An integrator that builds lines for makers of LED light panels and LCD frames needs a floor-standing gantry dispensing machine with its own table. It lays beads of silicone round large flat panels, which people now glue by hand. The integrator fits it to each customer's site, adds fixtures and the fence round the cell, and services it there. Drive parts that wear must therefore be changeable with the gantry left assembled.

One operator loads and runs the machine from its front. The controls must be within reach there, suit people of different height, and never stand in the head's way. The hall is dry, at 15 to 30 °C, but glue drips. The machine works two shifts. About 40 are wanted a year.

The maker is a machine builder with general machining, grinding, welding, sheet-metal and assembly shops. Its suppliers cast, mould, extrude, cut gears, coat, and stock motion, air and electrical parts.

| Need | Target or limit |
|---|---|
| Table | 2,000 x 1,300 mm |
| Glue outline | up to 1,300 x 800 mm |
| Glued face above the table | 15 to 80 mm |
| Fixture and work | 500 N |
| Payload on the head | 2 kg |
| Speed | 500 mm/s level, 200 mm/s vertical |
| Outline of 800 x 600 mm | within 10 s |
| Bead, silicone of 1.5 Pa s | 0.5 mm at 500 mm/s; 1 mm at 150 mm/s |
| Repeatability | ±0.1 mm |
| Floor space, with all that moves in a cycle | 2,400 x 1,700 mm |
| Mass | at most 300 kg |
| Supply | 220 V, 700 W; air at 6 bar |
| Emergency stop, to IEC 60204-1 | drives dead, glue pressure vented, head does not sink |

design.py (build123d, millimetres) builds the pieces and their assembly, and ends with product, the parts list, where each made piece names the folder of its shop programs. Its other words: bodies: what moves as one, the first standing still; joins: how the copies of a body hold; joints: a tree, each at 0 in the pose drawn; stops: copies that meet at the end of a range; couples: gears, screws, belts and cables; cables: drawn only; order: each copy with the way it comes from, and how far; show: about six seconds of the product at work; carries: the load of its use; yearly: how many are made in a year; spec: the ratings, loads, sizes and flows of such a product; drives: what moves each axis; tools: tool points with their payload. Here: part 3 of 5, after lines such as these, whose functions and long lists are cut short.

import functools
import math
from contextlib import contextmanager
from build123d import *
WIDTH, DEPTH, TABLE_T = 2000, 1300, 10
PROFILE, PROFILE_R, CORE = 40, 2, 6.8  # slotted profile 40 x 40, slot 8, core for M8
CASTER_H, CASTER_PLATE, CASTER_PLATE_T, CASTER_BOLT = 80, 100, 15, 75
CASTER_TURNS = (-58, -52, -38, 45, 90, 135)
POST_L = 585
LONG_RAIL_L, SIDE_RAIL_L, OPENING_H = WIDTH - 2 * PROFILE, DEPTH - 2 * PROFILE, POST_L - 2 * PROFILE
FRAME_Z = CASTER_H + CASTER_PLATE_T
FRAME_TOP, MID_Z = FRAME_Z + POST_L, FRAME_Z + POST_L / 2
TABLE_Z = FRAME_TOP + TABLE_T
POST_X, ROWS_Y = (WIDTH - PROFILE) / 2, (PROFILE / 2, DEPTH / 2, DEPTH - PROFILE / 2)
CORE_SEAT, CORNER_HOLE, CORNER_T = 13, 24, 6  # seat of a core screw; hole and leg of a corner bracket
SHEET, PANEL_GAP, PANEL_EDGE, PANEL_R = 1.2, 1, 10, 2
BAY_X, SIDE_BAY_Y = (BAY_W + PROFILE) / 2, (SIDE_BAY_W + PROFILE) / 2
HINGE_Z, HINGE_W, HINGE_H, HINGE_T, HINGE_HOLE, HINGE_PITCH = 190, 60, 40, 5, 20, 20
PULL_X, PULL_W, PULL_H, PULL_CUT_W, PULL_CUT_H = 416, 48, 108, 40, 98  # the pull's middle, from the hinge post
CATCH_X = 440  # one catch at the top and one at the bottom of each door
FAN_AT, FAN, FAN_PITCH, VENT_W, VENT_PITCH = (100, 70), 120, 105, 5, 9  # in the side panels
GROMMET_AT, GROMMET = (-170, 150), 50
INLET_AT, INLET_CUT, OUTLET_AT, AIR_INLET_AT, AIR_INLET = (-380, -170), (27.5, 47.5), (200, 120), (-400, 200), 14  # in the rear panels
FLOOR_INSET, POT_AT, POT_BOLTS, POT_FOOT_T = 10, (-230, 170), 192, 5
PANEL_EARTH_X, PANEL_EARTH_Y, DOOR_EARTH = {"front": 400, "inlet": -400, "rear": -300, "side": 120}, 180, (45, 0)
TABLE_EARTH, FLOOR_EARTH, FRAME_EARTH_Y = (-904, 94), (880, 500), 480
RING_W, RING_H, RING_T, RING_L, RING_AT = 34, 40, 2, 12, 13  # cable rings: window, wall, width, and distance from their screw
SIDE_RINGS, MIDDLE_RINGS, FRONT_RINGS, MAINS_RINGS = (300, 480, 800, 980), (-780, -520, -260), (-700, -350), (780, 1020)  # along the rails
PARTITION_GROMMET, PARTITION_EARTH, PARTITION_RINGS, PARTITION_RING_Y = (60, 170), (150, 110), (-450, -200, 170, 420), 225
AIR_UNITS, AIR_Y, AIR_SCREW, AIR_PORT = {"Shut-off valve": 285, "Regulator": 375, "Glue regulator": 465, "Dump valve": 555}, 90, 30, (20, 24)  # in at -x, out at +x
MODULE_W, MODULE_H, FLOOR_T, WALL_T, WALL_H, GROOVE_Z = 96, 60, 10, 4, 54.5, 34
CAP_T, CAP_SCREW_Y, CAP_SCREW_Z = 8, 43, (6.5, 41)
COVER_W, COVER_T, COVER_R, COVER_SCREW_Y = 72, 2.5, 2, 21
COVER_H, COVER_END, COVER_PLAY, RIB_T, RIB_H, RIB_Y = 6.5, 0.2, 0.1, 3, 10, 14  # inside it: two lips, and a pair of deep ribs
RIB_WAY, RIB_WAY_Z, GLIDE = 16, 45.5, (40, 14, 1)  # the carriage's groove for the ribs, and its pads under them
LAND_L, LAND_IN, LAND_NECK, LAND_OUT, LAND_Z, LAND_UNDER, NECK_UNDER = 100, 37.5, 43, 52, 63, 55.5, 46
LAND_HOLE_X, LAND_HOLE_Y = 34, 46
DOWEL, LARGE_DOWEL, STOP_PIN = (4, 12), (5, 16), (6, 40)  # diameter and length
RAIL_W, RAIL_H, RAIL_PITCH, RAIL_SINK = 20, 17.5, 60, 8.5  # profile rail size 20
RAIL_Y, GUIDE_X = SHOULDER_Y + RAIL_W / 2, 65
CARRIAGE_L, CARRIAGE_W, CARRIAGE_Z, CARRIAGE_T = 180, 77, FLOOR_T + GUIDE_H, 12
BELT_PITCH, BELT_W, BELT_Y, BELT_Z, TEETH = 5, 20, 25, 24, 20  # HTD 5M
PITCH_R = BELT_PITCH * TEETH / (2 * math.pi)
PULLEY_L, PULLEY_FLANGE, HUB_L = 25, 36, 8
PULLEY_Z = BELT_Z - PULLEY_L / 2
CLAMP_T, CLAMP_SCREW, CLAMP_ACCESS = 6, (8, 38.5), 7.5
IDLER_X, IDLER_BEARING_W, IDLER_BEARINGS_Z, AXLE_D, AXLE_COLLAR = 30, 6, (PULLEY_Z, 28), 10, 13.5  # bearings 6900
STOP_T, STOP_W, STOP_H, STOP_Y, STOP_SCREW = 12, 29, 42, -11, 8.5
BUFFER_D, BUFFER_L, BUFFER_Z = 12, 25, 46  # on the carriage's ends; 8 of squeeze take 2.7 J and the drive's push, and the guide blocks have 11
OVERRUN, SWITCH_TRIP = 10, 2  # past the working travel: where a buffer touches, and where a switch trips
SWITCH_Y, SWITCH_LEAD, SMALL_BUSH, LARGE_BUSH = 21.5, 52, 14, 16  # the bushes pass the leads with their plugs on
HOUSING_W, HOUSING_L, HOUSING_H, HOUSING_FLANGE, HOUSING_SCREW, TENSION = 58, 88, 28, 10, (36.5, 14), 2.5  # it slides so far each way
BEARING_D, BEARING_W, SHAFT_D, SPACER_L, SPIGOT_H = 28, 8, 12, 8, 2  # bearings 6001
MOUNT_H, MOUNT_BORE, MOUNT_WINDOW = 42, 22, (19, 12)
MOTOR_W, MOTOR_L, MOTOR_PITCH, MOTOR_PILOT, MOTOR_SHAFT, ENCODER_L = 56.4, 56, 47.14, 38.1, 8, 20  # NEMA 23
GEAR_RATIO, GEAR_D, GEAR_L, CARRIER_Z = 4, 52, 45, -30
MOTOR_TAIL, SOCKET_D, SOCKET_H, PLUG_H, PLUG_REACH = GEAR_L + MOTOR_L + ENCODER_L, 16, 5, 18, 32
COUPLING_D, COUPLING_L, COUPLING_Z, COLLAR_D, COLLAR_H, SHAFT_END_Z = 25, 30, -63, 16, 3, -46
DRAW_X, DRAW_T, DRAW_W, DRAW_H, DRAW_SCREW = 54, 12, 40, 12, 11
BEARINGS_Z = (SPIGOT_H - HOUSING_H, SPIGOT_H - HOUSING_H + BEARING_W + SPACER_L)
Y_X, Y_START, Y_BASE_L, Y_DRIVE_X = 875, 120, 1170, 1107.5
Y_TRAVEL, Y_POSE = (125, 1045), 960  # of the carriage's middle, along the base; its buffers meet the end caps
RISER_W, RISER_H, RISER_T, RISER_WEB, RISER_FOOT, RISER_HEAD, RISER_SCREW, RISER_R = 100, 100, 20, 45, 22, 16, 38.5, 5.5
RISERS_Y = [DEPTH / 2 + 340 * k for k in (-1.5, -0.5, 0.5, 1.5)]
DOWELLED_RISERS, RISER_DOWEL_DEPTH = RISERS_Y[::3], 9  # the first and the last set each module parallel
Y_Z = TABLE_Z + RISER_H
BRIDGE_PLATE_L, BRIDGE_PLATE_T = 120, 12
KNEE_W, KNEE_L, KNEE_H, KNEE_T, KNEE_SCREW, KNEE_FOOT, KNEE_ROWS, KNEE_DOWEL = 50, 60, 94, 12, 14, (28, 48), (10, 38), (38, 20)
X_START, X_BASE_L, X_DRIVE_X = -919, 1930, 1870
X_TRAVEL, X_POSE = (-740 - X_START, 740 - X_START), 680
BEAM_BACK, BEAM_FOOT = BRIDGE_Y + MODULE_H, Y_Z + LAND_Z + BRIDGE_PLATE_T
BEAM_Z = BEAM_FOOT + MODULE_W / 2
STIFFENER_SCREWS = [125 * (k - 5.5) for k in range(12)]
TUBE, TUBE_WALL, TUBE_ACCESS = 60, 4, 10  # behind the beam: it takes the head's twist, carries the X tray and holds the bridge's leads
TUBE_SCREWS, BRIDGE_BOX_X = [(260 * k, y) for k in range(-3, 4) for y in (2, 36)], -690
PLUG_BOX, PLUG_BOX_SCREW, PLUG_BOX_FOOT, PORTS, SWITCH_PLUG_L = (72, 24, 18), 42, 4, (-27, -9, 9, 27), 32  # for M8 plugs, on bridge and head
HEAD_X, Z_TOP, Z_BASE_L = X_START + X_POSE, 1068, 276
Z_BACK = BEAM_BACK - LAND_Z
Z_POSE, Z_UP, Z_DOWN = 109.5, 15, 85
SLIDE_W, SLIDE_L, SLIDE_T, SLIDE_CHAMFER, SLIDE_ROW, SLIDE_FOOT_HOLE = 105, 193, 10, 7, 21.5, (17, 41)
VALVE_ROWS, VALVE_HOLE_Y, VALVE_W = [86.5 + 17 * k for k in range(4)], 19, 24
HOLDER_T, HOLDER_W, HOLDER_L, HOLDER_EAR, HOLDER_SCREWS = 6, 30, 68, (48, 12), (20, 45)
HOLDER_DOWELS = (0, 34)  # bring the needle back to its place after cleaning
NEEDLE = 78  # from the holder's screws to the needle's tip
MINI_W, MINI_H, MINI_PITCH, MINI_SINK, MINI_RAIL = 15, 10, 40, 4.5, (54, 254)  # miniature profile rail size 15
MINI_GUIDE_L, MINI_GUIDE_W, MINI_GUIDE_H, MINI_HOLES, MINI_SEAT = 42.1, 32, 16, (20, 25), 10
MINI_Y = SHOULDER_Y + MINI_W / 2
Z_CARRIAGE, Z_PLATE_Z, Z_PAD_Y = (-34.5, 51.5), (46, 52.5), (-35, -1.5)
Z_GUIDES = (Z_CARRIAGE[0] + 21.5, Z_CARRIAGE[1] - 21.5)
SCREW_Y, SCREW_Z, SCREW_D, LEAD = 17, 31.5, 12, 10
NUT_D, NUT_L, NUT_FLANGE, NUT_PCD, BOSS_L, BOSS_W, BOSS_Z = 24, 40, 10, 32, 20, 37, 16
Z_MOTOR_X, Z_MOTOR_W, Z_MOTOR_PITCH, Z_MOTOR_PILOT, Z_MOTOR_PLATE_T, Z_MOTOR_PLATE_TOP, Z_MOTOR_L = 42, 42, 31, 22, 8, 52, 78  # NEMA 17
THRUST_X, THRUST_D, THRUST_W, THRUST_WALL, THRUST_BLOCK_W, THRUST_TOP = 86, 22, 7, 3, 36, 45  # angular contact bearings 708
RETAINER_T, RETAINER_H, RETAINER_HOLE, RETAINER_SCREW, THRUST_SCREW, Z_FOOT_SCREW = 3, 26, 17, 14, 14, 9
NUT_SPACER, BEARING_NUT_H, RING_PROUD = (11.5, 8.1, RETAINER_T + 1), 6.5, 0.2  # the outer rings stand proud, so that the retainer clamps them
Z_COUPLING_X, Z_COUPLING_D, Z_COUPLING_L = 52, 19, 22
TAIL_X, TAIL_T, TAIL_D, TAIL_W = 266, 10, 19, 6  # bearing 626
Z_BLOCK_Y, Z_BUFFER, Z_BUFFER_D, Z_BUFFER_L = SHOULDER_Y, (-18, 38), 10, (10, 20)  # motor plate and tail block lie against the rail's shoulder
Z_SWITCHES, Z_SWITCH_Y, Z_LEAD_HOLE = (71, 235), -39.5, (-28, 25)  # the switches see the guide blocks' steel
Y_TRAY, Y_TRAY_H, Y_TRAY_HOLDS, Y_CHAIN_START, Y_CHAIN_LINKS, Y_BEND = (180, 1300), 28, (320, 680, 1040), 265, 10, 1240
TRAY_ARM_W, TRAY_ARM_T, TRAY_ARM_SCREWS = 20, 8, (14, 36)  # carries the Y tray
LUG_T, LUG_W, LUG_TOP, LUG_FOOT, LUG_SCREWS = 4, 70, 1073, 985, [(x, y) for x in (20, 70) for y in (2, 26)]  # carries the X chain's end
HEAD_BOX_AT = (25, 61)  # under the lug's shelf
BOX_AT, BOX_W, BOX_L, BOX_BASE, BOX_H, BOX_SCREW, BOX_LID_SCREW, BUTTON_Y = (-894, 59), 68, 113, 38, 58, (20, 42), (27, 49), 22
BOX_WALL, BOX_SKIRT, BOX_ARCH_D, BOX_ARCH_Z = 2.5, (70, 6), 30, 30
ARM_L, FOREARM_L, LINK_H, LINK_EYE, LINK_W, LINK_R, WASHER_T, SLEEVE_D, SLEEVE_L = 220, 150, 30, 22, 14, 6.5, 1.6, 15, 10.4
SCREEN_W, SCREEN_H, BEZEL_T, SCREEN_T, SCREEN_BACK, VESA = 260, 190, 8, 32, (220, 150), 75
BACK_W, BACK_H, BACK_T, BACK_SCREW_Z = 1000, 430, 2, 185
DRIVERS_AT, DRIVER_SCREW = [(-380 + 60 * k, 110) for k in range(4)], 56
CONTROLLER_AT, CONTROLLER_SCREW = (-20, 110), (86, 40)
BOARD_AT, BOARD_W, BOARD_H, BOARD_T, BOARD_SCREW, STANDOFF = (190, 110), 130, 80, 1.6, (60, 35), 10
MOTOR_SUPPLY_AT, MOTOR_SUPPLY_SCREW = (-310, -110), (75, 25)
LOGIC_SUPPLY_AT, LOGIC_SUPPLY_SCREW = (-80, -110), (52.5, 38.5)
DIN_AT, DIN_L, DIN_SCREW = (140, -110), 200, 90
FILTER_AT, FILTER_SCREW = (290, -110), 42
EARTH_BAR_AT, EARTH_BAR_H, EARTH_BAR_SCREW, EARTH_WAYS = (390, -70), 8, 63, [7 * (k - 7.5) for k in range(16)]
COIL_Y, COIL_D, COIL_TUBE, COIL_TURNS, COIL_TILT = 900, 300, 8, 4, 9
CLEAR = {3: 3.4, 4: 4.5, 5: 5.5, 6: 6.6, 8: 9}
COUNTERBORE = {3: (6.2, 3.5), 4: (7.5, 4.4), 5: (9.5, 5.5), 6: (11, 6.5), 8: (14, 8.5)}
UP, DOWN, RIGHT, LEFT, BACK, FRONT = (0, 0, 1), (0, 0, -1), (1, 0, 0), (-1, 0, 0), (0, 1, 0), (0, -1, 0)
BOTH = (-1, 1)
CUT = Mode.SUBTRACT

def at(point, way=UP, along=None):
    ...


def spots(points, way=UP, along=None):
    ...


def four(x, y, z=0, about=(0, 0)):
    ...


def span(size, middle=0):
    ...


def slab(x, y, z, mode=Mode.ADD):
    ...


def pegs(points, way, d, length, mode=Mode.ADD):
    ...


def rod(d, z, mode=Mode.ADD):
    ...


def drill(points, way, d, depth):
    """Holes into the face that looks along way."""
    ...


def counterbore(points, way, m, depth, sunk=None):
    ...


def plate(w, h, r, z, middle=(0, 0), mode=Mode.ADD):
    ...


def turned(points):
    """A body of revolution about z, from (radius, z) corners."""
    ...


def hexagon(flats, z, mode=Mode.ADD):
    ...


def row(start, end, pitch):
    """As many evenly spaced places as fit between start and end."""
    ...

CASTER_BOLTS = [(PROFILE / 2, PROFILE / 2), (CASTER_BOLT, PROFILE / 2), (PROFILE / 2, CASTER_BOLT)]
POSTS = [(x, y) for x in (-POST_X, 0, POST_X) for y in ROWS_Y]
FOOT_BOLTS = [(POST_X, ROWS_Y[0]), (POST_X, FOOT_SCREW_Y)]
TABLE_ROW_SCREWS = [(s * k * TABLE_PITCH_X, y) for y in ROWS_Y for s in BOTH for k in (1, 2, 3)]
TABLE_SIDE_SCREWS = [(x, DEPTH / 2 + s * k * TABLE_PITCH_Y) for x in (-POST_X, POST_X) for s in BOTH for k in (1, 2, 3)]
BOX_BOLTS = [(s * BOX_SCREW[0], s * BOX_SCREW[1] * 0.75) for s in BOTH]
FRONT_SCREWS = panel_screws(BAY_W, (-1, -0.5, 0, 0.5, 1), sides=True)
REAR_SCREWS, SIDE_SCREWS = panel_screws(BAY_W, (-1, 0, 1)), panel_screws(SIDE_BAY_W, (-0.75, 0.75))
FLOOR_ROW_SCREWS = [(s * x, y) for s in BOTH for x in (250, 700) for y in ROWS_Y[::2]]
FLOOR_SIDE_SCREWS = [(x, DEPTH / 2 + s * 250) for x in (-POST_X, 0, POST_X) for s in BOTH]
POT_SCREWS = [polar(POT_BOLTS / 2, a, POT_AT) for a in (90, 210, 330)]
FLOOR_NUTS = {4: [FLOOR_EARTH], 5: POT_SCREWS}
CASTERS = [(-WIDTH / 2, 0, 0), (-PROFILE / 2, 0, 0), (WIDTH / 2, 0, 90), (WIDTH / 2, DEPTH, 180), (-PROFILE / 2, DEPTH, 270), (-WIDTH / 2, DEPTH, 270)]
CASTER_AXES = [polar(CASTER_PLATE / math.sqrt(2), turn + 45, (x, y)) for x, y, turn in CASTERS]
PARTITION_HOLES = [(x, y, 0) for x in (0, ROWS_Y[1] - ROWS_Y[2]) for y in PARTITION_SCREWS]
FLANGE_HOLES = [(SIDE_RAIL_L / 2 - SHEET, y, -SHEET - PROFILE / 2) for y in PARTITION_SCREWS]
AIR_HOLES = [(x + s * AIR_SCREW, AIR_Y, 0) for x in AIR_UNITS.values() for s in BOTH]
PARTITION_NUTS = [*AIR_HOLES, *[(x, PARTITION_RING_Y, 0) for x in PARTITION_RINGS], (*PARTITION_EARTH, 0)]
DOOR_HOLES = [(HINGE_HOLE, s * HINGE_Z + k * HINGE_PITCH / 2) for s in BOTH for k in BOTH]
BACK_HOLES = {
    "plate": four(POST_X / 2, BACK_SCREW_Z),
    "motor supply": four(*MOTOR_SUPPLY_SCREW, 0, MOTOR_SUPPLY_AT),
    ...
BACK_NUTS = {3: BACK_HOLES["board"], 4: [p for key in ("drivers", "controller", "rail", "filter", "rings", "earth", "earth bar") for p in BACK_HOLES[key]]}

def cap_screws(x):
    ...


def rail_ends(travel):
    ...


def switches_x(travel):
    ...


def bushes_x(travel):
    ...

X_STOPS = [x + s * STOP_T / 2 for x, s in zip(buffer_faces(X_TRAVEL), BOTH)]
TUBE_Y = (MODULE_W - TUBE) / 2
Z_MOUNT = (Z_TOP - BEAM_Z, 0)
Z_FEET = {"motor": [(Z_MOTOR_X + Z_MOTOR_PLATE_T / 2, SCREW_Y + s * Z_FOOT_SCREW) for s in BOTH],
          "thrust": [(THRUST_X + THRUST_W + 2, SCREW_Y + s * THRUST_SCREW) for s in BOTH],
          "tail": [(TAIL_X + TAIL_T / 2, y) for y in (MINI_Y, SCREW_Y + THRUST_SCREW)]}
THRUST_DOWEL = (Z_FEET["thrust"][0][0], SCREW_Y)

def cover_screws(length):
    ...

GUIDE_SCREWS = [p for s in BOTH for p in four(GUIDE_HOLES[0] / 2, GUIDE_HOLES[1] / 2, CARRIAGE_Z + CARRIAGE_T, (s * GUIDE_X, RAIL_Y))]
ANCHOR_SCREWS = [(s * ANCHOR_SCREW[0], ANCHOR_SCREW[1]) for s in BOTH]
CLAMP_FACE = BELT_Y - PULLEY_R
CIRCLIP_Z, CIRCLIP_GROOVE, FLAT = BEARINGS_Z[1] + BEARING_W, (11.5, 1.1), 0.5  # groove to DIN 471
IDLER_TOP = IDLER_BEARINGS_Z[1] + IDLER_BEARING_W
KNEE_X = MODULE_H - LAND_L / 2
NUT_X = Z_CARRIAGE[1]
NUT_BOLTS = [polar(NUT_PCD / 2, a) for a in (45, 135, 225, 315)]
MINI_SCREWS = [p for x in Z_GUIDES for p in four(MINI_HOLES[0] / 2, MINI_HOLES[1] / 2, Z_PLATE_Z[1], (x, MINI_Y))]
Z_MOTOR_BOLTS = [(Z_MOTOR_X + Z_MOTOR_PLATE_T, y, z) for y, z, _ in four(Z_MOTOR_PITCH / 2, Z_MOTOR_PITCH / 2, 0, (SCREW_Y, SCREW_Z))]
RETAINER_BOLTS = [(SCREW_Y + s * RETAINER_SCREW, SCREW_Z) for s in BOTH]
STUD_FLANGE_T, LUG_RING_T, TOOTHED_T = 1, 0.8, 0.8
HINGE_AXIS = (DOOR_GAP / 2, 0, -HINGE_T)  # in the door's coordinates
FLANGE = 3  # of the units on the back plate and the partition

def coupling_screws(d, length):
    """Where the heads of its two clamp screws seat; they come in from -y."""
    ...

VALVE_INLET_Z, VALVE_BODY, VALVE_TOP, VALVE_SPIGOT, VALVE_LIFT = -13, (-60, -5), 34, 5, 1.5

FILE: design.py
def make_valve_outlet():
    with BuildPart() as outlet:
        plate(VALVE_W + 3, VALVE_W, 2, (VALVE_BODY[0] - 9, VALVE_BODY[0]))
        turned([(0, -NEEDLE), (0.8, -NEEDLE), (0.8, 3 - NEEDLE), (3, 4 - NEEDLE), (4.5, VALVE_BODY[0] - 9), (0, VALVE_BODY[0] - 9)])  # Luer lock needle
        rod(12, (VALVE_BODY[0], VALVE_BODY[0] + VALVE_SPIGOT - 0.5))
        rod(1, (-NEEDLE, 0), CUT)
    return outlet.part


def make_elbow():
    with BuildPart() as elbow:
        rod(5, (-4, 0))
        hexagon(8, (0, 4))
        rod(11, (4, 18))
        pegs([(0, 0, 12)], RIGHT, 12, 26)
        rod(2.5, (-4, 12), CUT)
        pegs([(0, 0, 12)], RIGHT, 6, 26, CUT)
    return elbow.part


# ---- Bought units at the operator's place ----
def box_shell(z, floor):
    """One half of the box. The base rises in an arch at each end, and the lid comes down in a skirt at each side."""
    plate(BOX_W, BOX_L, 5, z)
    plate(BOX_W - 2 * BOX_WALL, BOX_L - 2 * BOX_WALL, 3, (z[0] + BOX_WALL * floor, z[1] - BOX_WALL * (not floor)), mode=CUT)
    pegs(four(*BOX_LID_SCREW, z[0]), UP, 11, z[1] - z[0])
    for s in BOTH:
        pegs([(0, s * BOX_L / 2, BOX_ARCH_Z)], (0, -s, 0), BOX_ARCH_D, BOX_WALL, Mode.ADD if floor else CUT)
        slab((s * BOX_W / 2, s * (BOX_W / 2 - BOX_WALL)), span(BOX_SKIRT[0]), (BOX_BASE - BOX_SKIRT[1], BOX_BASE), CUT if floor else Mode.ADD)


def make_box_base():
    with BuildPart() as base:
        box_shell((0, BOX_BASE), True)
        drill(four(*BOX_LID_SCREW, BOX_BASE), UP, 4, 14)
        drill([(x, y, BOX_WALL) for x, y in BOX_BOLTS], UP, CLEAR[4], BOX_WALL)
        drill([(0, 0, BOX_WALL)], UP, LARGE_BUSH + 4, BOX_WALL)
        drill([(0, -BOX_L / 2, 24)], FRONT, 21, 1)  # knock-out
    return base.part


def make_box_lid():
    with BuildPart() as lid:
        box_shell((BOX_BASE, BOX_H), False)
        fillet(lid.faces().sort_by(Axis.Z)[-1].edges(), 1.5)
        counterbore(four(*BOX_LID_SCREW, BOX_H), UP, 4, BOX_H - BOX_BASE, 6)
        drill([(0, s * BUTTON_Y, BOX_H) for s in BOTH], UP, 22.3, BOX_WALL)
    return lid.part


def make_button_barrel():
    with BuildPart() as barrel:
        turned([(0, -14), (11, -14), (11, 0), (14.75, 0), (14.75, 8), (13, 11), (11.3, 11), (11.3, 6), (0, 6)])
    return barrel.part


def make_button_contacts():
    """Screws onto the barrel behind the lid."""
    with BuildPart() as block:
        rod(29, (-16, -2.5))
        slab(span(30), span(30), (-45, -16))
        rod(22, (-15, -2.5), CUT)
    return block.part


def make_green_cap():
    with BuildPart() as button:
        rod(22.5, (6, 11.5))
    return button.part


def make_mushroom():
    with BuildPart() as head:
        turned([(0, 6), (11.25, 6), (11.25, 15), (16, 15), (16, 24), (20, 26), (20, 31), (17, 33), (0, 34)])
    return head.part


GLASS = (222, 148)


def make_screen_case():
    """Its back lies on z = 0 and its face looks up."""
    with BuildPart() as case:
        plate(*SCREEN_BACK, 5, (0, SCREEN_T - BEZEL_T))
        plate(SCREEN_W, SCREEN_H, 4, (SCREEN_T - BEZEL_T, SCREEN_T))
        chamfer(case.faces().sort_by(Axis.Z)[-1].edges(), 1.5)
        plate(GLASS[0] + 8, GLASS[1] + 8, 3, (SCREEN_T - 0.5, SCREEN_T), mode=CUT)
        slab(span(GLASS[0] + 3), span(GLASS[1] + 3), (SCREEN_T - 2.5, SCREEN_T), CUT)  # the glass has room all round
        for x in (-80, 90):  # panel clips
            slab(span(30, x), (SCREEN_BACK[1] / 2, SCREEN_H / 2 + 5), (4, 16))
        drill(four(VESA / 2, VESA / 2), DOWN, 4, 9)
    return case.part


def make_screen_glass():
    with BuildPart() as glass:
        slab(span(GLASS[0]), span(GLASS[1]), (SCREEN_T - 2.5, SCREEN_T - 1))
    return glass.part


def make_tube_coil():
    with BuildPart() as coil:
        for k in range(COIL_TURNS):
            with Locations(Pos(0, 0, COIL_TUBE / 2 + 0.8 * COIL_TUBE * k)):
                Torus(COIL_D / 2 - 0.45 * COIL_TUBE * (k % 2), COIL_TUBE / 2)
    return coil.part


# ---- Assembly: where each copy goes, on which body, and in which order ----
PLACES, BODIES, ORDER, JOINS, JOINTS, COUPLES, STOPS, DRIVES = {}, {"frame": []}, [], [], [], [], [], []
HERE, STEPS = [(Location(), "frame")], [ORDER]
CAP, BLACK, BUTTON, SUNK = "Cap screw", "Black cap screw", "Button screw", "Countersunk screw"
STANDARDS = {CAP: "ISO4762", BLACK: "ISO4762", BUTTON: "ISO7380", SUNK: "ISO10642"}
SCREWS, EARTHED = {}, []  # the axes' screws and the casters' stems go in with thread locker, which is not listed


@contextmanager
def within(place=Location(), body=None):
    HERE.append((HERE[-1][0] * place, body or HERE[-1][1]))
    yield
    HERE.pop()


@contextmanager
def group(name, *moves):
    """What is built aside, and then comes in as one."""
    STEPS.append([])
    yield
    ORDER.append({"group": name, "steps": STEPS.pop()})
    step(["@" + name], *moves)


def world(point):
    return [round(v, 3) for v in (HERE[-1][0] * Pos(*point)).position]


def heading(way):
    return [round(v, 5) for v in (HERE[-1][0] * Pos(*way)).position - HERE[-1][0].position]


def step(names, *moves):
    """The moves lead from the copies' place outward."""
    words = {"put": list(names)}
    if len(moves) == 1:
        words.update({"from": heading(Vector(moves[0]).normalized()), "travel": round(Vector(moves[0]).length, 1)})
    elif moves:
        words["path"] = [heading(move) for move in moves]
    STEPS[-1].append(words)


def add(piece, place=Location(), body=None):
    PLACES.setdefault(piece, []).append(HERE[-1][0] * place)
    name = f"{piece}-{len(PLACES[piece])}"
    BODIES.setdefault(body or HERE[-1][1], []).append(name)
    return name


def put(piece, places, *moves, body=None):
    names = [add(piece, place, body) for place in places]
    step(names, *moves)
    return names


def fit(piece, place=Location(), *moves, body=None):
    return put(piece, [place], *moves, body=body)[0]


def screw(kind, m, length, points, way, *then, clear=1):
    """Screws whose heads look along way."""
    piece = f"{kind} M{m}x{length}"
    SCREWS[piece] = (STANDARDS[kind], m, length)
    return put(piece, spots(points, way), Vector(way) * (length + clear), *then)


def level(points, z):
    return [(p[0], p[1], z) for p in points]


def joint(name, kind, on, point, axis, **words):
    JOINTS.append({"name": name, "type": kind, "on": on, "moves": words.pop("moves", name), "at": world(point), "axis": heading(axis), **words})


def bearing(name, place, inner, outer, move):
    rings = [add(f"Bearing {name} inner ring", place, inner), add(f"Bearing {name} outer ring", place, outer)]
    step(rings, move)
    return rings


def dowels(piece, size, seat, points, way, proud):
    """Pressed into the face that looks along way, and left standing so far out of it."""
    pins = put(piece, spots([Vector(p) + Vector(way) * (proud - size[1]) for p in points], way), Vector(way) * (size[1] + 5))
    JOINS.extend([pin, seat, "press"] for pin in pins)
    return pins


def clinch_nuts(m, sheet, points):
    JOINS.extend([nut, sheet, "press"] for nut in put(f"Clinch nut M{m}", spots(points, DOWN), (0, 0, -10)))


def cable_rings(places, length, *then):
    for place in places:
        with within(place):
            fit("Cable ring", Location(), (0, 0, 60), *then)
            screw(BUTTON, 4, length, [(0, 0, RING_T)], UP, *then, clear=50)


def earth_lug(length, *then):
    """A ring terminal and its toothed washer, under a screw of that length or else a nut; its lead leaves along x."""
    moves = [(0, 0, 60), *then]
    EARTHED.append((HERE[-1][1], HERE[-1][0]))
    fit("Earth terminal", Location(), *moves)
    fit("Toothed washer", Pos(0, 0, LUG_RING_T), *moves)
    if length:
        screw(BUTTON, 4, length, [(0, 0, LUG_RING_T + TOOTHED_T)], UP, *then, clear=50)
    else:
        fit("Nut M4", Pos(0, 0, LUG_RING_T + TOOTHED_T), *moves)


def earth_stud(sheet, place):
    """Welded to the sheet's inside before the powder coat, and masked."""
    with within(place):
        JOINS.append([fit("Weld stud", Location(), (0, 0, 20)), sheet, "weld"])
        with within(Pos(0, 0, STUD_FLANGE_T)):
            earth_lug(None)


# The frame, and what sits in its slots
BOTTOM_Z, TOP_Z = FRAME_Z + PROFILE / 2, FRAME_TOP - PROFILE / 2
INNER_X, INNER_Y = LONG_RAIL_L / 2, SIDE_RAIL_L / 2
BRACKETS = [at((x, DEPTH / 2 + j * INNER_Y, MID_Z + k * OPENING_H / 2), (0, 0, -k), (0, -j, 0)) for x in (-POST_X, POST_X) for j in BOTH for k in BOTH]
BRACKETS += [at((i * PROFILE / 2, DEPTH / 2 + j * INNER_Y, BOTTOM_Z), (0, -j, 0), (i, 0, 0)) for i in BOTH for j in BOTH]
BRACKETS += [at((i * INNER_X, (DEPTH + j * PROFILE) / 2, TOP_Z), (0, j, 0), (-i, 0, 0)) for i in BOTH for j in BOTH]
CASTER_PLATES = [Pos(x, y, CASTER_H) * Rot(0, 0, turn) for x, y, turn in CASTERS]
DOORS = {"left door": at((-INNER_X, 0, MID_Z), BACK, RIGHT), "right door": at((-PROFILE / 2, 0, MID_Z), BACK, LEFT)}
CATCHES = {name: [at(((door * Pos(CATCH_X, 0, 0)).position.X, ROWS_Y[0], MID_Z - s * OPENING_H / 2), (0, 0, s), (s, 0, 0)) for s in BOTH] for name, door in DOORS.items()}
BACK_PLATE = at((POST_X / 2, (DEPTH - PROFILE) / 2 - BACK_T, MID_Z), FRONT, RIGHT)
PARTITION = at((-PROFILE / 2 - SHEET, DEPTH / 2, MID_Z), LEFT, FRONT)
PANELS = [("Front panel", at((BAY_X, SHEET, MID_Z), FRONT, RIGHT), FRONT_SCREWS, PANEL_EARTH_X["front"])]

PANELS += [(piece, at((i * BAY_X, DEPTH - SHEET, MID_Z), BACK, LEFT), REAR_SCREWS, PANEL_EARTH_X[key]) for piece, i, key in (("Rear panel", -1, "rear"), ("Inlet panel", 1, "inlet"))]
PANELS += [(piece, at((i * (WIDTH / 2 - SHEET), DEPTH / 2 + j * SIDE_BAY_Y, MID_Z), (i, 0, 0), (0, i, 0)), SIDE_SCREWS, i * j * PANEL_EARTH_X["side"])
           for piece, j in (("Vent panel", -1), ("Side panel", 1)) for i in BOTH]
RAIL_RINGS = [at((i * INNER_X, y, TOP_Z), (-i, 0, 0), BACK) for i in BOTH for y in SIDE_RINGS] + spots([(INNER_X, y, BOTTOM_Z) for y in MAINS_RINGS], LEFT, BACK)
RAIL_RINGS += spots([(x, ROWS_Y[1], FRAME_TOP - PROFILE) for x in MIDDLE_RINGS], DOWN, RIGHT) + spots([(x, PROFILE, TOP_Z) for x in FRONT_RINGS], BACK, RIGHT)
FRAME_EARTH = at((INNER_X, FRAME_EARTH_Y, BOTTOM_Z), LEFT, BACK)


def panel_block(x, y):
    inward = Vector(0, -y, 0).normalized() if y else Vector(-x, 0, 0).normalized()
    return at(Vector(x, y, SHEET - PROFILE / 2) - inward * PANEL_EDGE, inward, Vector(DOWN).cross(inward))


IN_SLOTS = {
    "Slot nut M8": [bracket * nut for bracket in BRACKETS for nut in (at((CORNER_HOLE, 0, 0), UP, RIGHT), at((0, 0, CORNER_HOLE), RIGHT, UP))]
    + [foot * at((x, y, CASTER_PLATE_T), DOWN, way) for foot in CASTER_PLATES for (x, y), way in zip(CASTER_BOLTS[1:], (RIGHT, BACK))]
    + [at((*FOOT_BOLTS[1], FRAME_TOP), UP, BACK)],
    "Slot nut M6": spots(level(TABLE_ROW_SCREWS, FRAME_TOP), UP, RIGHT) + spots(level(TABLE_SIDE_SCREWS, FRAME_TOP), UP, BACK),
    "Slot nut M5": spots(level(FLOOR_ROW_SCREWS, FRAME_Z), DOWN, RIGHT) + spots(level(FLOOR_SIDE_SCREWS, FRAME_Z), DOWN, BACK) + sum(CATCHES.values(), [])
    + [door * at((-x, y, 0), DOWN, (0, y - math.copysign(HINGE_Z, y), 0)) for door in DOORS.values() for x, y in DOOR_HOLES]
    + [BACK_PLATE * place for place in spots(level(BACK_HOLES["plate"], -BACK_T), UP, BACK)]
    + [PARTITION * place for place in spots(level(PARTITION_HOLES, -SHEET), UP, BACK) + spots([(x + SHEET, y, z) for x, y, z in FLANGE_HOLES], LEFT, BACK)],
    "Slot nut M4": [*RAIL_RINGS, FRAME_EARTH],
    "Panel block": [place * panel_block(x, y) for _, place, screws, _ in PANELS for x, y in screws],
}


def member(piece, length, middle, along, face=UP):
    """A length of profile; its nuts and blocks slide in from one end before it goes into the frame."""
    place = at(middle, face, along)
    with group(f"{piece.lower()} {len(PLACES.get(piece, [])) + 1}", (0, 0, POST_L + PROFILE)):
        fit(piece, place)
        offsets = [(kind, p, (place.inverse() * p).position) for kind, places in IN_SLOTS.items() for p in places]
        nuts = [add(kind, p) for kind, p, o in offsets if abs(o.X) < length / 2 and abs(o.Y) + abs(o.Z) < PROFILE / 2 + 0.1]
        if nuts:
            step(nuts, Vector(along) * length)


def build_partition():
    out = (0, 0, 60)
    with within(PARTITION):
        with group("partition", (0, POST_L, 0)):
            clinch_nuts(4, fit("Partition"), level(PARTITION_NUTS, -SHEET))
            fit("Grommet", Pos(*PARTITION_GROMMET, -SHEET), out)
            for piece, x in AIR_UNITS.items():
                fit(piece, Pos(x, AIR_Y), out)
            screw(BUTTON, 4, 8, level(AIR_HOLES, FLANGE), UP)
            cable_rings([Pos(x, PARTITION_RING_Y) for x in PARTITION_RINGS], 6)
            with within(at((*PARTITION_EARTH, 0), UP, LEFT)):
                earth_lug(8)
        screw(BUTTON, 5, 10, PARTITION_HOLES, UP)
        screw(BUTTON, 5, 10, FLANGE_HOLES, LEFT)


def build_frame():
    def corners(y):
        for i in BOTH:
            member("Corner post", POST_L, (i * POST_X, y, MID_Z), UP, (i, 0, 0))
        cores([y], BOTTOM_Z)

    def cores(rows, z):
        for i in BOTH:
            screw(CAP, 8, 45, [(i * (WIDTH / 2 - CORE_SEAT), y, z) for y in rows], (i, 0, 0))

    member("Long rail", LONG_RAIL_L, (0, ROWS_Y[0], BOTTOM_Z), RIGHT)
    corners(ROWS_Y[0])
    for x in (-POST_X, 0, POST_X):
        member("Side rail", SIDE_RAIL_L, (x, DEPTH / 2, BOTTOM_Z), BACK)
    member("Long rail", LONG_RAIL_L, (0, ROWS_Y[2], BOTTOM_Z), RIGHT)
    corners(ROWS_Y[2])
    for x, y in POSTS:
        if x == 0 or y == ROWS_Y[1]:
            member("Mid post", OPENING_H, (x, y, MID_Z), UP, FRONT)
    screw(BUTTON, 8, 60, [(x, ROWS_Y[1], FRAME_Z) for x in (-POST_X, 0, POST_X)], DOWN)
    build_partition()
    for x in (-POST_X, POST_X):
        member("Side rail", SIDE_RAIL_L, (x, DEPTH / 2, TOP_Z), BACK)
    for y in ROWS_Y:
        member("Long rail", LONG_RAIL_L, (0, y, TOP_Z), RIGHT)
    cores(ROWS_Y[::2], TOP_Z)
    for bracket in BRACKETS:
        with within(bracket):
            fit("Corner bracket", Location(), (PROFILE, 0, PROFILE))
            outward = (0, math.copysign(PROFILE, Vector(heading(BACK)).dot(bracket.position - Vector(0, DEPTH / 2, MID_Z))), 0)
            screw(CAP, 8, 16, [(CORNER_HOLE, 0, CORNER_T)], UP, outward, clear=25)
            screw(CAP, 8, 16, [(CORNER_T, 0, CORNER_HOLE)], RIGHT, outward, clear=25)

    with group("floor", (0, 0, -60)):
        sheet = fit("Floor", Pos(0, 0, FRAME_Z - SHEET))
        for m, points in FLOOR_NUTS.items():
            clinch_nuts(m, sheet, level(points, FRAME_Z - SHEET))
    screw(BUTTON, 5, 10, level(FLOOR_ROW_SCREWS + FLOOR_SIDE_SCREWS, FRAME_Z - SHEET), DOWN)
    put("Caster plate", CASTER_PLATES, (0, 0, -60))
    bolts = [[(foot * Pos(x, y, 0)).position for foot in CASTER_PLATES] for x, y in CASTER_BOLTS]
    screw(SUNK, 8, 70, bolts[0][1::3], DOWN)
    screw(SUNK, 8, 30, bolts[0][0::3] + bolts[0][2::3], DOWN)
    screw(SUNK, 8, 25, bolts[1] + bolts[2], DOWN)
    for (x, y), turn in zip(CASTER_AXES, CASTER_TURNS):
        step([add("Caster " + part, Pos(x, y, 0) * Rot(0, 0, turn)) for part in ("stem", "body", "wheel", "jack", "pad")], (0, 0, -60))


DIN_UNITS = {"Breaker": (36, 80, 70, -62), "Contactor": (45, 77, 85, -20), "Safety relay": (22.5, 99, 110, 16), "Fuse terminals": (48, 70, 56, 54)}  # width, height, depth, place


def build_electrics():
    lift = (0, 0, 60)
    with within(BACK_PLATE):
        with group("back plate", lift, (BACK_W + 2 * PROFILE, 0, 0)):
            sheet = fit("Back plate")
            for m, points in BACK_NUTS.items():
                clinch_nuts(m, sheet, level(points, -BACK_T))
            fit("Motor supply", Pos(MOTOR_SUPPLY_AT), lift)
            screw(BUTTON, 4, 6, level(BACK_HOLES["motor supply"], -BACK_T), DOWN)
            fit("Logic supply", Pos(LOGIC_SUPPLY_AT), lift)
            screw(BUTTON, 3, 6, level(BACK_HOLES["logic supply"], -BACK_T), DOWN)
            for piece, places in (("Driver", DRIVERS_AT), ("Controller", [CONTROLLER_AT]), ("Mains filter", [FILTER_AT])):
                put(piece, [Pos(p) for p in places], lift)
            screw(BUTTON, 4, 8, level([p for key in ("drivers", "controller", "filter") for p in BACK_HOLES[key]], FLANGE), UP)
            cable_rings([Pos(p) for p in BACK_HOLES["rings"]], 6)
            rail = fit("DIN rail", Pos(DIN_AT), lift)
            screw(BUTTON, 4, 6, level(BACK_HOLES["rail"], 1), UP)
            for piece, (*_, x) in DIN_UNITS.items():
                JOINS.append([fit(piece, Pos(DIN_AT[0] + x, DIN_AT[1]), lift), rail, "snap"])
            with within(Pos(BACK_HOLES["earth"][0])):
                earth_lug(8)
            fit("Earth bar", Pos(EARTH_BAR_AT), lift)
            screw(CAP, 4, 12, level(BACK_HOLES["earth bar"], EARTH_BAR_H), UP)
            put("Standoff", spots(BACK_HOLES["board"]), lift)
            fit("Interface board", Pos(*BOARD_AT, STANDOFF), lift)
            screw(BUTTON, 3, 6, level(BACK_HOLES["board"], STANDOFF + BOARD_T), UP)
        screw(BUTTON, 5, 12, BACK_HOLES["plate"], UP, (BACK_W + 2 * PROFILE, 0, 0), clear=140)
    fit("Glue pot", Pos(*POT_AT, FRAME_Z), (0, 0, POST_L))
    screw(BUTTON, 5, 10, level(POT_SCREWS, FRAME_Z + POT_FOOT_T), UP, clear=POST_L)
    cable_rings(RAIL_RINGS, 12)
    with within(at((*FLOOR_EARTH, FRAME_Z), UP, BACK)):
        earth_lug(8)
    with within(FRAME_EARTH):
        fit("Large washer M4", Location(), lift)
        with within(Pos(0, 0, 1)):
            earth_lug(12)


def build_cabinet():
    fit("Table", Pos(0, 0, FRAME_TOP), (0, 0, 60))
    screw(SUNK, 6, 20, level(TABLE_ROW_SCREWS + TABLE_SIDE_SCREWS, TABLE_Z), UP)
    screw(SUNK, 8, 70, level([(x, y) for x, y in POSTS if x == 0 or y == ROWS_Y[1]], TABLE_Z), UP)
    screw(SUNK, 8, 25, level([(x, y) for x, y in POSTS if x and y != ROWS_Y[1] and (x, y) not in FOOT_BOLTS], TABLE_Z), UP)
    with within(at((*TABLE_EARTH, FRAME_TOP), DOWN, BACK)):
        earth_lug(8, (-200, 0, 0))

    for k, (piece, place, screws, earth_x) in enumerate(PANELS):
        left = place.position.X < 0
        side_up = at((0, 0, SHEET), DOWN, LEFT) if piece == "Vent panel" and left else Location()
        with within(place):
            with group(f"panel {k + 1}", (0, 0, 60)):
                sheet = fit(piece, side_up)
                earth_stud(sheet, at((earth_x, PANEL_EARTH_Y, 0), DOWN, BACK))
                if piece == "Vent panel":
                    fit("Grommet", side_up * Pos(GROMMET_AT), (0, 0, 20))
                if piece == "Vent panel" and not left:
                    fit("Fan", at((*FAN_AT, 0), DOWN, LEFT), (0, 0, -40))
                    screw(BUTTON, 4, 30, four(FAN_PITCH / 2, FAN_PITCH / 2, SHEET, FAN_AT), UP)
                    put("Nut M4", spots(four(FAN_PITCH / 2, FAN_PITCH / 2, -25, FAN_AT), DOWN), (0, 0, -10))
                if piece == "Inlet panel":
                    JOINS.append([fit("Mains inlet", Pos(*INLET_AT, SHEET), (0, 0, 40)), sheet, "snap"])
                if piece == "Rear panel":
                    fit("Air inlet", Pos(*AIR_INLET_AT, SHEET), (0, 0, 40))
                    fit("Air inlet nut", at((*AIR_INLET_AT, 0), DOWN), (0, 0, -40))
            screw(BUTTON, 4, 10, level(screws, SHEET), UP)

    for name, place in DOORS.items():
        for seat in CATCHES[name]:
            with within(seat):
                fit("Door catch", Location(), (0, -60, 0))
                screw(CAP, 5, 20, [(0, 0, 9.5)], UP, (0, -60, 0), clear=12)
        with within(place, name):
            with group(name, (0, 0, -60)):
                door = fit("Door")
                earth_stud(door, at((*DOOR_EARTH, SHEET), UP, (0, -heading(BACK)[2], 0)))
                JOINS.append([fit("Door pull", Pos(PULL_X, 0, 0), (0, 0, -30)), door, "snap"])
                for s in BOTH:
                    leaves = [add("Door leaf", Pos(0, s * HINGE_Z, 0)), add("Post leaf", Pos(0, s * HINGE_Z, 0), "frame")]
                    step(leaves, (0, 0, -30))
                screw(SUNK, 5, 12, level(DOOR_HOLES, -HINGE_T), DOWN)
                put("Nut M5", spots(level(DOOR_HOLES, SHEET)), (0, 0, 20))
            with within(body="frame"):
                screw(SUNK, 5, 16, [(-x, y, -HINGE_T) for x, y in DOOR_HOLES], DOWN)
            joint(name, "hinge", "frame", HINGE_AXIS, BACK, range=[0, 180], holds_by="hand")  # shut, its magnets hold it
            STOPS.append({"joint": name, "at": 180, "between": leaves})


def close_module(length, lid, first_cap="End cap"):
    caps = []
    for piece, x, way, along in ((first_cap, 0, LEFT, FRONT), ("End cap", length, RIGHT, BACK)):
        caps.append(fit(piece, at((x, 0, 0), way, along), Vector(way) * 50))
        screw(CAP, 4, 16, cap_screws(x + way[0] * (CAP_T - COUNTERBORE[4][1])), way, (0, 0, 70), clear=6)
    if lid == "X cover":
        with group("X cover", (0, 0, 30)):
            fit(lid)
            fit("Cover stiffener", Pos(-X_START, RIB_Y, MODULE_H - COVER_T), (0, 0, -20))
            screw(SUNK, 3, 10, [(x - X_START, RIB_Y, MODULE_H) for x in STIFFENER_SCREWS], UP)
    else:
        fit(lid, Location(), (0, 0, 30))
    screw(BUTTON, 3, 6 if first_cap == "Top cap" else 8, cover_screws(length), UP)
    return caps


def clamp_screws(d, length):
    screw(CAP, 3, 10, coupling_screws(d, length), FRONT, (0, -30, 0))


def belt_drive(name):
    """Bearings, shaft, pulley, coupling and geared motor, built about the shaft."""
    fixed, turning, above, below = HERE[-1][1], name + " pulley", (0, 0, 70), (0, 0, -70)
    fit("Bearing housing")
    with within(body=turning):
        with group(name + " shaft", below):  # the press bears on the inner rings; the outer rings then slide into the housing
            shaft = fit("Pulley shaft")
            lower = bearing("6001", Pos(0, 0, BEARINGS_Z[0]), turning, fixed, above)
            fit("Inner spacer", Pos(0, 0, BEARINGS_Z[0] + BEARING_W), above)
            fit("Bearing spacer", Pos(0, 0, BEARINGS_Z[0] + BEARING_W), above, body=fixed)
            upper = bearing("6001", Pos(0, 0, BEARINGS_Z[1]), turning, fixed, above)
            fit("Circlip", Pos(0, 0, CIRCLIP_Z), above)
        pulley = fit("Pulley", Pos(0, 0, PULLEY_Z), (0, 0, 50))
        for way, tip in ((RIGHT, SHAFT_D / 2 - FLAT), (BACK, SHAFT_D / 2)):
            fit("Set screw M4x6", at(Vector(way) * (tip + 6) + Vector(0, 0, PULLEY_Z - HUB_L / 2), way), Vector(way) * 20)
    fit("Motor mount", Pos(0, 0, -HOUSING_H), below)
    screw(CAP, 4, 30, four(MOTOR_PITCH / 2, MOTOR_PITCH / 2, -COUNTERBORE[4][1]), UP)
    coupling = fit("Coupling", Pos(0, 0, COUPLING_Z), below, body=turning)
    flange = Pos(0, 0, -HOUSING_H - MOUNT_H)
    case, rotor, output = add("Motor", flange), add("Motor rotor", flange, name + " rotor"), add("Gearbox output", flange, turning)
    step([case, rotor, output], below)
    screw(CAP, 4, 12, four(MOTOR_PITCH / 2, MOTOR_PITCH / 2, flange.position.Z - 5), DOWN)
    with within(Pos(0, 0, COUPLING_Z), turning):
        clamp_screws(COUPLING_D, COUPLING_L)
    fit("Motor plug", flange * at((0, 0, -MOTOR_TAIL), DOWN, LEFT), below)
    JOINS.extend([[coupling, shaft, "clamp"], [coupling, output, "clamp"], [upper[0], shaft, "press"], [lower[0], shaft, "press"]])
    joint(turning, "hinge", fixed, (0, 0, BELT_Z), UP)
    joint(name + " rotor", "hinge", fixed, (0, 0, flange.position.Z - GEAR_L), UP)
    return [case, rotor], output, pulley


def belt_module(name, axis, length, travel, drive_x, pose, rider):
    """One axis' module, from its base to its cover. Returns its motor and the stops at the ends of its travel."""
    size, fixed, above = axis.upper(), HERE[-1][1], (0, 0, 70)
    fit(size + " base")
    fit(size + " rail", Pos(0, RAIL_Y, FLOOR_T), above)
    screw(CAP, 5, 16, [(x, RAIL_Y, FLOOR_T + RAIL_H - RAIL_SINK) for x in row(*rail_ends(travel), RAIL_PITCH)], UP)
    put("Guide block", [Pos(pose + s * GUIDE_X, RAIL_Y, FLOOR_T) for s in BOTH], (-pose - 2 * GUIDE_X, 0, 0), body=rider)
    if axis == "x":
        blocks = put("Stop block", [Pos(x, STOP_Y, FLOOR_T) for x in X_STOPS], above)
        screw(CAP, 5, 45, [(x, STOP_Y + s * STOP_SCREW, FLOOR_T + STOP_H - COUNTERBORE[5][1]) for x in X_STOPS for s in BOTH], UP)
    put("Proximity switch", [Pos(x, SWITCH_Y, FLOOR_T) for x in switches_x(travel)], above)
    screw(CAP, 3, 12, [(x, SWITCH_Y, COUNTERBORE[3][1]) for x in switches_x(travel)], DOWN)
    if axis == "x":
        fit("Backing tube", Pos(-X_START, 0, 0), (0, 0, -30))
        screw(CAP, 5, 12, [(x - X_START, y, -TUBE_WALL) for x, y in TUBE_SCREWS], DOWN, clear=TUBE)
        put("Beam bush", spots([(x, SWITCH_Y, FLOOR_T) for x in bushes_x(travel)]), above)
    else:
        put("Lead bush", spots([(x, SWITCH_Y, 0) for x in bushes_x(travel)], DOWN), (0, 0, -20))

    with within(Pos(IDLER_X, BELT_Y, 0)):
        with group(name + " idler", (0, -4, 0), above):  # the press bears on the outer rings
            idler = fit("Idler", Pos(0, 0, PULLEY_Z), body=name + " idler")
            lower = bearing("6900", Pos(0, 0, IDLER_BEARINGS_Z[0]), fixed, name + " idler", (0, 0, -20))
            fit("Idler spacer", Pos(0, 0, IDLER_BEARINGS_Z[0] + IDLER_BEARING_W), (0, 0, 30))
            upper = bearing("6900", Pos(0, 0, IDLER_BEARINGS_Z[1]), fixed, name + " idler", (0, 0, 20))
            fit("Idler axle", Pos(0, 0, FLOOR_T), (0, 0, -40))
            JOINS.extend([rings[1], idler, "press"] for rings in (lower, upper))
        fit("Washer M6", Pos(0, 0, IDLER_TOP), above)
        screw(BUTTON, 6, 35, [(0, 0, IDLER_TOP + WASHER_T)], UP)
        joint(name + " idler", "hinge", fixed, (0, 0, BELT_Z), UP)

    with within(Pos(drive_x, BELT_Y, 0)):
        with group(name + " drive", (0, 0, -70)):
            motor, output, pulley = belt_drive(name)
        put("Washer M5", spots(four(*HOUSING_SCREW, -HOUSING_FLANGE), DOWN), (0, 0, -20))
        screw(CAP, 5, 20, four(*HOUSING_SCREW, -HOUSING_FLANGE - 1), DOWN)
        fit("Draw block", Pos(DRAW_X, 0, 0), (0, 0, -20))
        screw(CAP, 5, 20, [(DRAW_X, s * DRAW_SCREW, -DRAW_H) for s in BOTH], DOWN)
        screw(CAP, 5, 25, [(DRAW_X + DRAW_T / 2, 0, -HOUSING_FLANGE / 2)], RIGHT)

    belt = add(size + " belt", Pos(IDLER_X, BELT_Y, BELT_Z))
    STEPS[-1].append({"put": [belt], "in_place": "threaded"})  # open-ended: fed along the wall and round both wheels, between their flanges
    with within(Pos(pose, 0, 0), rider):
        fit("Belt anchor", Location(), above)
        clamp = fit("Belt clamp", at((0, CLAMP_FACE, 0), FRONT, RIGHT), above)
        screw(CAP, 4, 16, [(s * CLAMP_SCREW[0], CLAMP_FACE + CLAMP_T, CLAMP_SCREW[1]) for s in BOTH], BACK, clear=MODULE_W / 2)
        with group(name + " carriage", above):
            carriage = fit("Carriage")
            buffers = [fit("Buffer", at((s * CARRIAGE_L / 2, RAIL_Y, BUFFER_Z), (s, 0, 0)), (20 * s, 0, 0)) for s in BOTH]
            JOINS.extend([pad, carriage, "glue"] for pad in put("Cover glide", [Pos(s * GUIDE_X, RIB_Y, RIB_WAY_Z) for s in BOTH], (0, 0, 20)))
            dowels("Dowel 4x12", DOWEL, carriage, [(0, s * LAND_HOLE_Y, LAND_Z) for s in BOTH], UP, 5)
        screw(CAP, 5, 12, level(GUIDE_SCREWS + ANCHOR_SCREWS, CARRIAGE_Z + CARRIAGE_T - COUNTERBORE[5][1]), UP)
    caps = close_module(length, size + " cover")
    COUPLES.append({"follows": name + " pulley", "drive": axis, "ratio": 360 / (TEETH * BELT_PITCH), "between": [clamp, pulley], "belt": belt})
    COUPLES.append({"follows": name + " idler", "drive": name + " pulley", "between": [pulley, idler], "belt": belt})
    COUPLES.append({"follows": name + " rotor", "drive": name + " pulley", "ratio": GEAR_RATIO, "between": [motor[1], output], "unit": True})
    return motor, [{"joint": axis, "at": end, "between": [buffer, stop]} for end, buffer, stop in zip(stroke(travel, pose), buffers, blocks if axis == "x" else caps)]


def stroke(travel, pose):
    return [end + s * OVERRUN - pose for end, s in zip(travel, BOTH)]


MOTOR_TORQUE, GEAR_EFFICIENCY = (0.55, 1.2), 0.95  # N m at 500 mm/s (1200 rpm), and held; a Y motor moves 8 times its rotor's inertia, the X motor 4 times
BELT_PULL = [round(1000 * torque * GEAR_RATIO * GEAR_EFFICIENCY / PITCH_R) for torque in MOTOR_TORQUE]
Y_MODULES = {"left": at((-Y_X, Y_START, Y_Z), UP, BACK), "right": at((Y_X, Y_START, Y_Z), UP, BACK)}
X_MODULE = at((X_START, BEAM_BACK, BEAM_Z), FRONT, RIGHT)
Z_MODULE = at((HEAD_X, Z_BACK, Z_TOP), FRONT, DOWN)


def build_y_axis():
    for side, place in Y_MODULES.items():
        with within(place):
            with group(side + " Y module", (0, 0, 2 * RISER_H)):
                motor, stops = belt_module(side + " Y", "y", Y_BASE_L, Y_TRAVEL, Y_DRIVE_X, Y_POSE, "bridge")
                for y in RISERS_Y:
                    with group(f"{side} riser {y:g}", (0, 0, -30)):
                        riser = fit("Riser", at((y - Y_START, 0, -RISER_H), RIGHT, BACK))
                        for z, way in ((0, UP), (-RISER_H, DOWN)) if y in DOWELLED_RISERS else ():
                            dowels("Dowel 5x16", LARGE_DOWEL, riser, [(y - Y_START, 0, z)], way, LARGE_DOWEL[1] / 2)
                for s in BOTH:
                    screw(BLACK, 6, 25, [(y - Y_START, s * RISER_SCREW, -RISER_HEAD) for y in RISERS_Y], DOWN, (0, 30 * s, 0))
                if side == "left":
                    put("Tray arm", [Pos(y - Y_START, 0, 0) for y in Y_TRAY_HOLDS], (0, 0, -30))
                    screw(CAP, 5, 16, [(y - Y_START, v, -TRAY_ARM_T) for y in Y_TRAY_HOLDS for v in TRAY_ARM_SCREWS], DOWN)
            for s in BOTH:
                screw(BLACK, 6, 30, [(y - Y_START, s * RISER_SCREW, RISER_FOOT - RISER_H) for y in RISERS_Y], UP, (0, 30 * s, 0))
            with within(Pos(Y_POSE, 0, LAND_Z), "bridge"):
                with group(side + " bridge plate", (0, 0, 30)):
                    dowels("Dowel 4x12", DOWEL, fit("Bridge plate"), [(KNEE_X + KNEE_DOWEL[0], s * KNEE_DOWEL[1], BRIDGE_PLATE_T) for s in BOTH], UP, DOWEL[1] / 2)
                screw(CAP, 5, 12, four(LAND_HOLE_X, LAND_HOLE_Y, BRIDGE_PLATE_T - COUNTERBORE[5][1]), UP)
                fit("Bridge knee", Pos(KNEE_X, 0, BRIDGE_PLATE_T), (0, 0, 30))
                screw(CAP, 6, 20, [(KNEE_X + x, s * KNEE_SCREW, BRIDGE_PLATE_T + KNEE_T) for x in KNEE_FOOT for s in BOTH], UP)
        STOPS.extend(stops)
        DRIVES.append({"joint": "y", "by": motor, "rated": BELT_PULL[0], "peak": BELT_PULL[1], "speed": 500})
    joint("y", "slide", "frame", (-Y_X - RAIL_Y, Y_START + Y_POSE, Y_Z + FLOOR_T + RAIL_H), BACK, moves="bridge", range=stroke(Y_TRAVEL, Y_POSE))


BRIDGE_BOX = X_MODULE * at((BRIDGE_BOX_X - X_START, TUBE_Y, -TUBE), DOWN, RIGHT)
HEAD_BOX = at((HEAD_X + HEAD_BOX_AT[0], Z_BACK + HEAD_BOX_AT[1], LUG_TOP - LUG_T), DOWN, FRONT)


def plug_box(place, ports, body, *then):
    with within(place, body):
        fit("Plug box", Location(), (0, 0, 20), *then)
        screw(BUTTON, 3, 8, [(s * PLUG_BOX_SCREW, 0, PLUG_BOX_FOOT) for s in BOTH], UP, *then, clear=20)
        put("Switch plug", [Pos(x, 0, PLUG_BOX[2]) for x in PORTS[:ports]], (0, 0, 10), *then)


def build_x_axis():
    with within(X_MODULE, "bridge"):
        with group("X module", (0, 150, 0)):
            motor, stops = belt_module("X", "x", X_BASE_L, X_TRAVEL, X_DRIVE_X, X_POSE, "saddle")
        screw(CAP, 6, 20, [(i * Y_X + j * KNEE_SCREW - X_START, y, -KNEE_T) for i in BOTH for j in BOTH for y in KNEE_ROWS], DOWN)
        joint("x", "slide", "bridge", (X_POSE, RAIL_Y, FLOOR_T + RAIL_H), RIGHT, moves="saddle", range=stroke(X_TRAVEL, X_POSE))
    plug_box(BRIDGE_BOX, 2, "bridge")
    STOPS.extend(stops)
    DRIVES.append({"joint": "x", "by": motor, "rated": BELT_PULL[0], "peak": BELT_PULL[1], "speed": 500})


def on_screw(x, along=BACK):
    return at((x, SCREW_Y, SCREW_Z), RIGHT, along)


VALVE = at((Z_POSE + VALVE_ROWS[1], 0, LAND_Z + SLIDE_T + HOLDER_T + VALVE_W / 2), LEFT, BACK)
ELBOW = at((0, -VALVE_W / 2, VALVE_INLET_Z), FRONT, (0.8, 0, 0.6))

def build_z_axis():
    front, top, bottom = (0, 0, 70), (-70, 0, 0), (70, 0, 0)
    with within(Z_MODULE, "saddle"):
        fit("Z base", Location(), front)
        screw(CAP, 5, 10, four(LAND_HOLE_Y, LAND_HOLE_X, FLOOR_T - COUNTERBORE[5][1], Z_MOUNT), UP)
        fit("Z rail", Pos(0, MINI_Y, FLOOR_T), front)
        screw(CAP, 3, 12, [(x, MINI_Y, FLOOR_T + MINI_H - MINI_SINK) for x in row(*MINI_RAIL, MINI_PITCH)], UP)
        put("Z guide block", [Pos(Z_POSE + x, MINI_Y, FLOOR_T) for x in Z_GUIDES], (-Z_BASE_L, 0, 0), body="slide")
        for x, s in zip(Z_SWITCHES, BOTH):
            fit("Proximity switch", Pos(x, Z_SWITCH_Y, FLOOR_T), (90 * s, 0, 0))
        screw(CAP, 3, 12, [(x, Z_SWITCH_Y, COUNTERBORE[3][1]) for x in Z_SWITCHES], DOWN)

        with group("Z screw", front):
            with within(Pos(Z_POSE, 0, 0), "slide"):
                carriage = fit("Z carriage")
                dowels("Dowel 5x16", LARGE_DOWEL, carriage, [(0, s * LAND_HOLE_Y, LAND_Z) for s in BOTH], UP, SLIDE_T - 1)
                unit = [add("Ball screw", on_screw(-Z_POSE), "Z screw"), add("Ball nut", on_screw(NUT_X))]
                step(unit, (2 * Z_POSE, 0, 0))
                screw(CAP, 4, 20, [(NUT_X + NUT_FLANGE, SCREW_Y + y, SCREW_Z + z) for y, z in NUT_BOLTS], RIGHT)
            dowels("Dowel 4x12", DOWEL, fit("Thrust block", Location(), top), [(*THRUST_DOWEL, FLOOR_T)], DOWN, DOWEL[1] / 2)
            for x in (THRUST_X + THRUST_W, THRUST_X):
                bearing("708", on_screw(x), "Z screw", "saddle", top)
            fit("Bearing retainer", on_screw(THRUST_X - RETAINER_T), top)
            screw(CAP, 3, 10, [(THRUST_X - RETAINER_T, y, z) for y, z in RETAINER_BOLTS], LEFT)
            with within(body="Z screw"):
                fit("Nut spacer", on_screw(THRUST_X - NUT_SPACER[2]), top)
                fit("Bearing nut", on_screw(THRUST_X - NUT_SPACER[2] - BEARING_NUT_H), top)
                coupling = fit("Z coupling", on_screw(Z_COUPLING_X, FRONT), top)
            JOINS.append([bearing("626", on_screw(TAIL_X), "Z screw", "saddle", bottom)[0], unit[0], "press"])
            fit("Tail block", Location(), bottom)
            lower = fit("Tail buffer", at((TAIL_X, *Z_BUFFER), LEFT), (-8, 0, 0), (0, -40, 0))
        with within(Pos(Z_POSE, 0, 0), "slide"):
            screw(CAP, 3, 20, level(MINI_SCREWS, Z_PLATE_Z[1] - MINI_SEAT), UP, clear=MINI_SEAT)
        with group("Z motor", top):
            fit("Z motor plate")
            motor = [add("Z motor", on_screw(Z_MOTOR_X)), add("Z motor rotor", on_screw(Z_MOTOR_X), "Z screw")]
            step(motor, top)
            screw(CAP, 3, 12, Z_MOTOR_BOLTS, RIGHT)
            upper = fit("Z buffer", at((Z_MOTOR_X + Z_MOTOR_PLATE_T, *Z_BUFFER), RIGHT), (20, 0, 0))
        screw(CAP, 4, 12, level([p for feet in Z_FEET.values() for p in feet], COUNTERBORE[4][1]), DOWN)
        with within(on_screw(Z_COUPLING_X, FRONT), "Z screw"):
            clamp_screws(Z_COUPLING_D, Z_COUPLING_L)
        close_module(Z_BASE_L, "Z cover", "Top cap")
        fit("Cap bush", at((-CAP_T, *Z_LEAD_HOLE), LEFT), top)
        fit("Motor plug", at((Z_MOTOR_X - Z_MOTOR_L, SCREW_Y, SCREW_Z), LEFT, BACK), top)

        with within(Pos(Z_POSE, 0, LAND_Z), "slide"):
            with group("slide plate", front):
                dowels("Dowel 4x12", DOWEL, fit("Slide plate"), [(VALVE_ROWS[1] + x, 0, SLIDE_T) for x in HOLDER_DOWELS], UP, HOLDER_T - 1)
            screw(BLACK, 5, 16, four(SLIDE_ROW, LAND_HOLE_Y, SLIDE_T), UP)
        with within(body="slide"):
            x, z = Z_POSE + VALVE_ROWS[1], LAND_Z + SLIDE_T
            with group("valve", front):
                fit("Valve holder", Pos(x, 0, z))
                step([add("Valve " + part, VALVE) for part in ("body", "cylinder", "outlet")] + [add("Valve needle", VALVE, "needle")], front)
                screw(SUNK, 4, 12, [(x + k, 0, z) for k in HOLDER_SCREWS], DOWN)
            screw(BLACK, 4, 16, [(x, s * VALVE_HOLE_Y, z + HOLDER_T) for s in BOTH], UP)
            fit("Glue elbow", VALVE * ELBOW, (0, 0, 20))
        joint("z", "slide", "saddle", (Z_POSE, MINI_Y, FLOOR_T + MINI_H), LEFT, moves="slide", range=[-Z_DOWN, Z_UP])
        joint("needle", "slide", "slide", VALVE.position, LEFT, range=[0, VALVE_LIFT], holds_by="load")  # air opens it, and a spring inside the valve shuts it
        joint("Z screw", "hinge", "saddle", (THRUST_X, SCREW_Y, SCREW_Z), RIGHT)
    JOINS.extend([[coupling, unit[0], "clamp"], [coupling, motor[1], "clamp"]])
    COUPLES.append({"follows": "Z screw", "drive": "z", "ratio": 360 / LEAD, "between": unit, "unit": True})
    STOPS.extend([{"joint": "z", "at": -Z_DOWN, "between": [carriage, lower]}, {"joint": "z", "at": Z_UP, "between": [carriage, upper]}])
    DRIVES.append({"joint": "z", "by": motor, "rated": 150, "peak": 280, "speed": 200, "brake": True})  # 0.27 and 0.5 N m on a lead of 10, at 90%
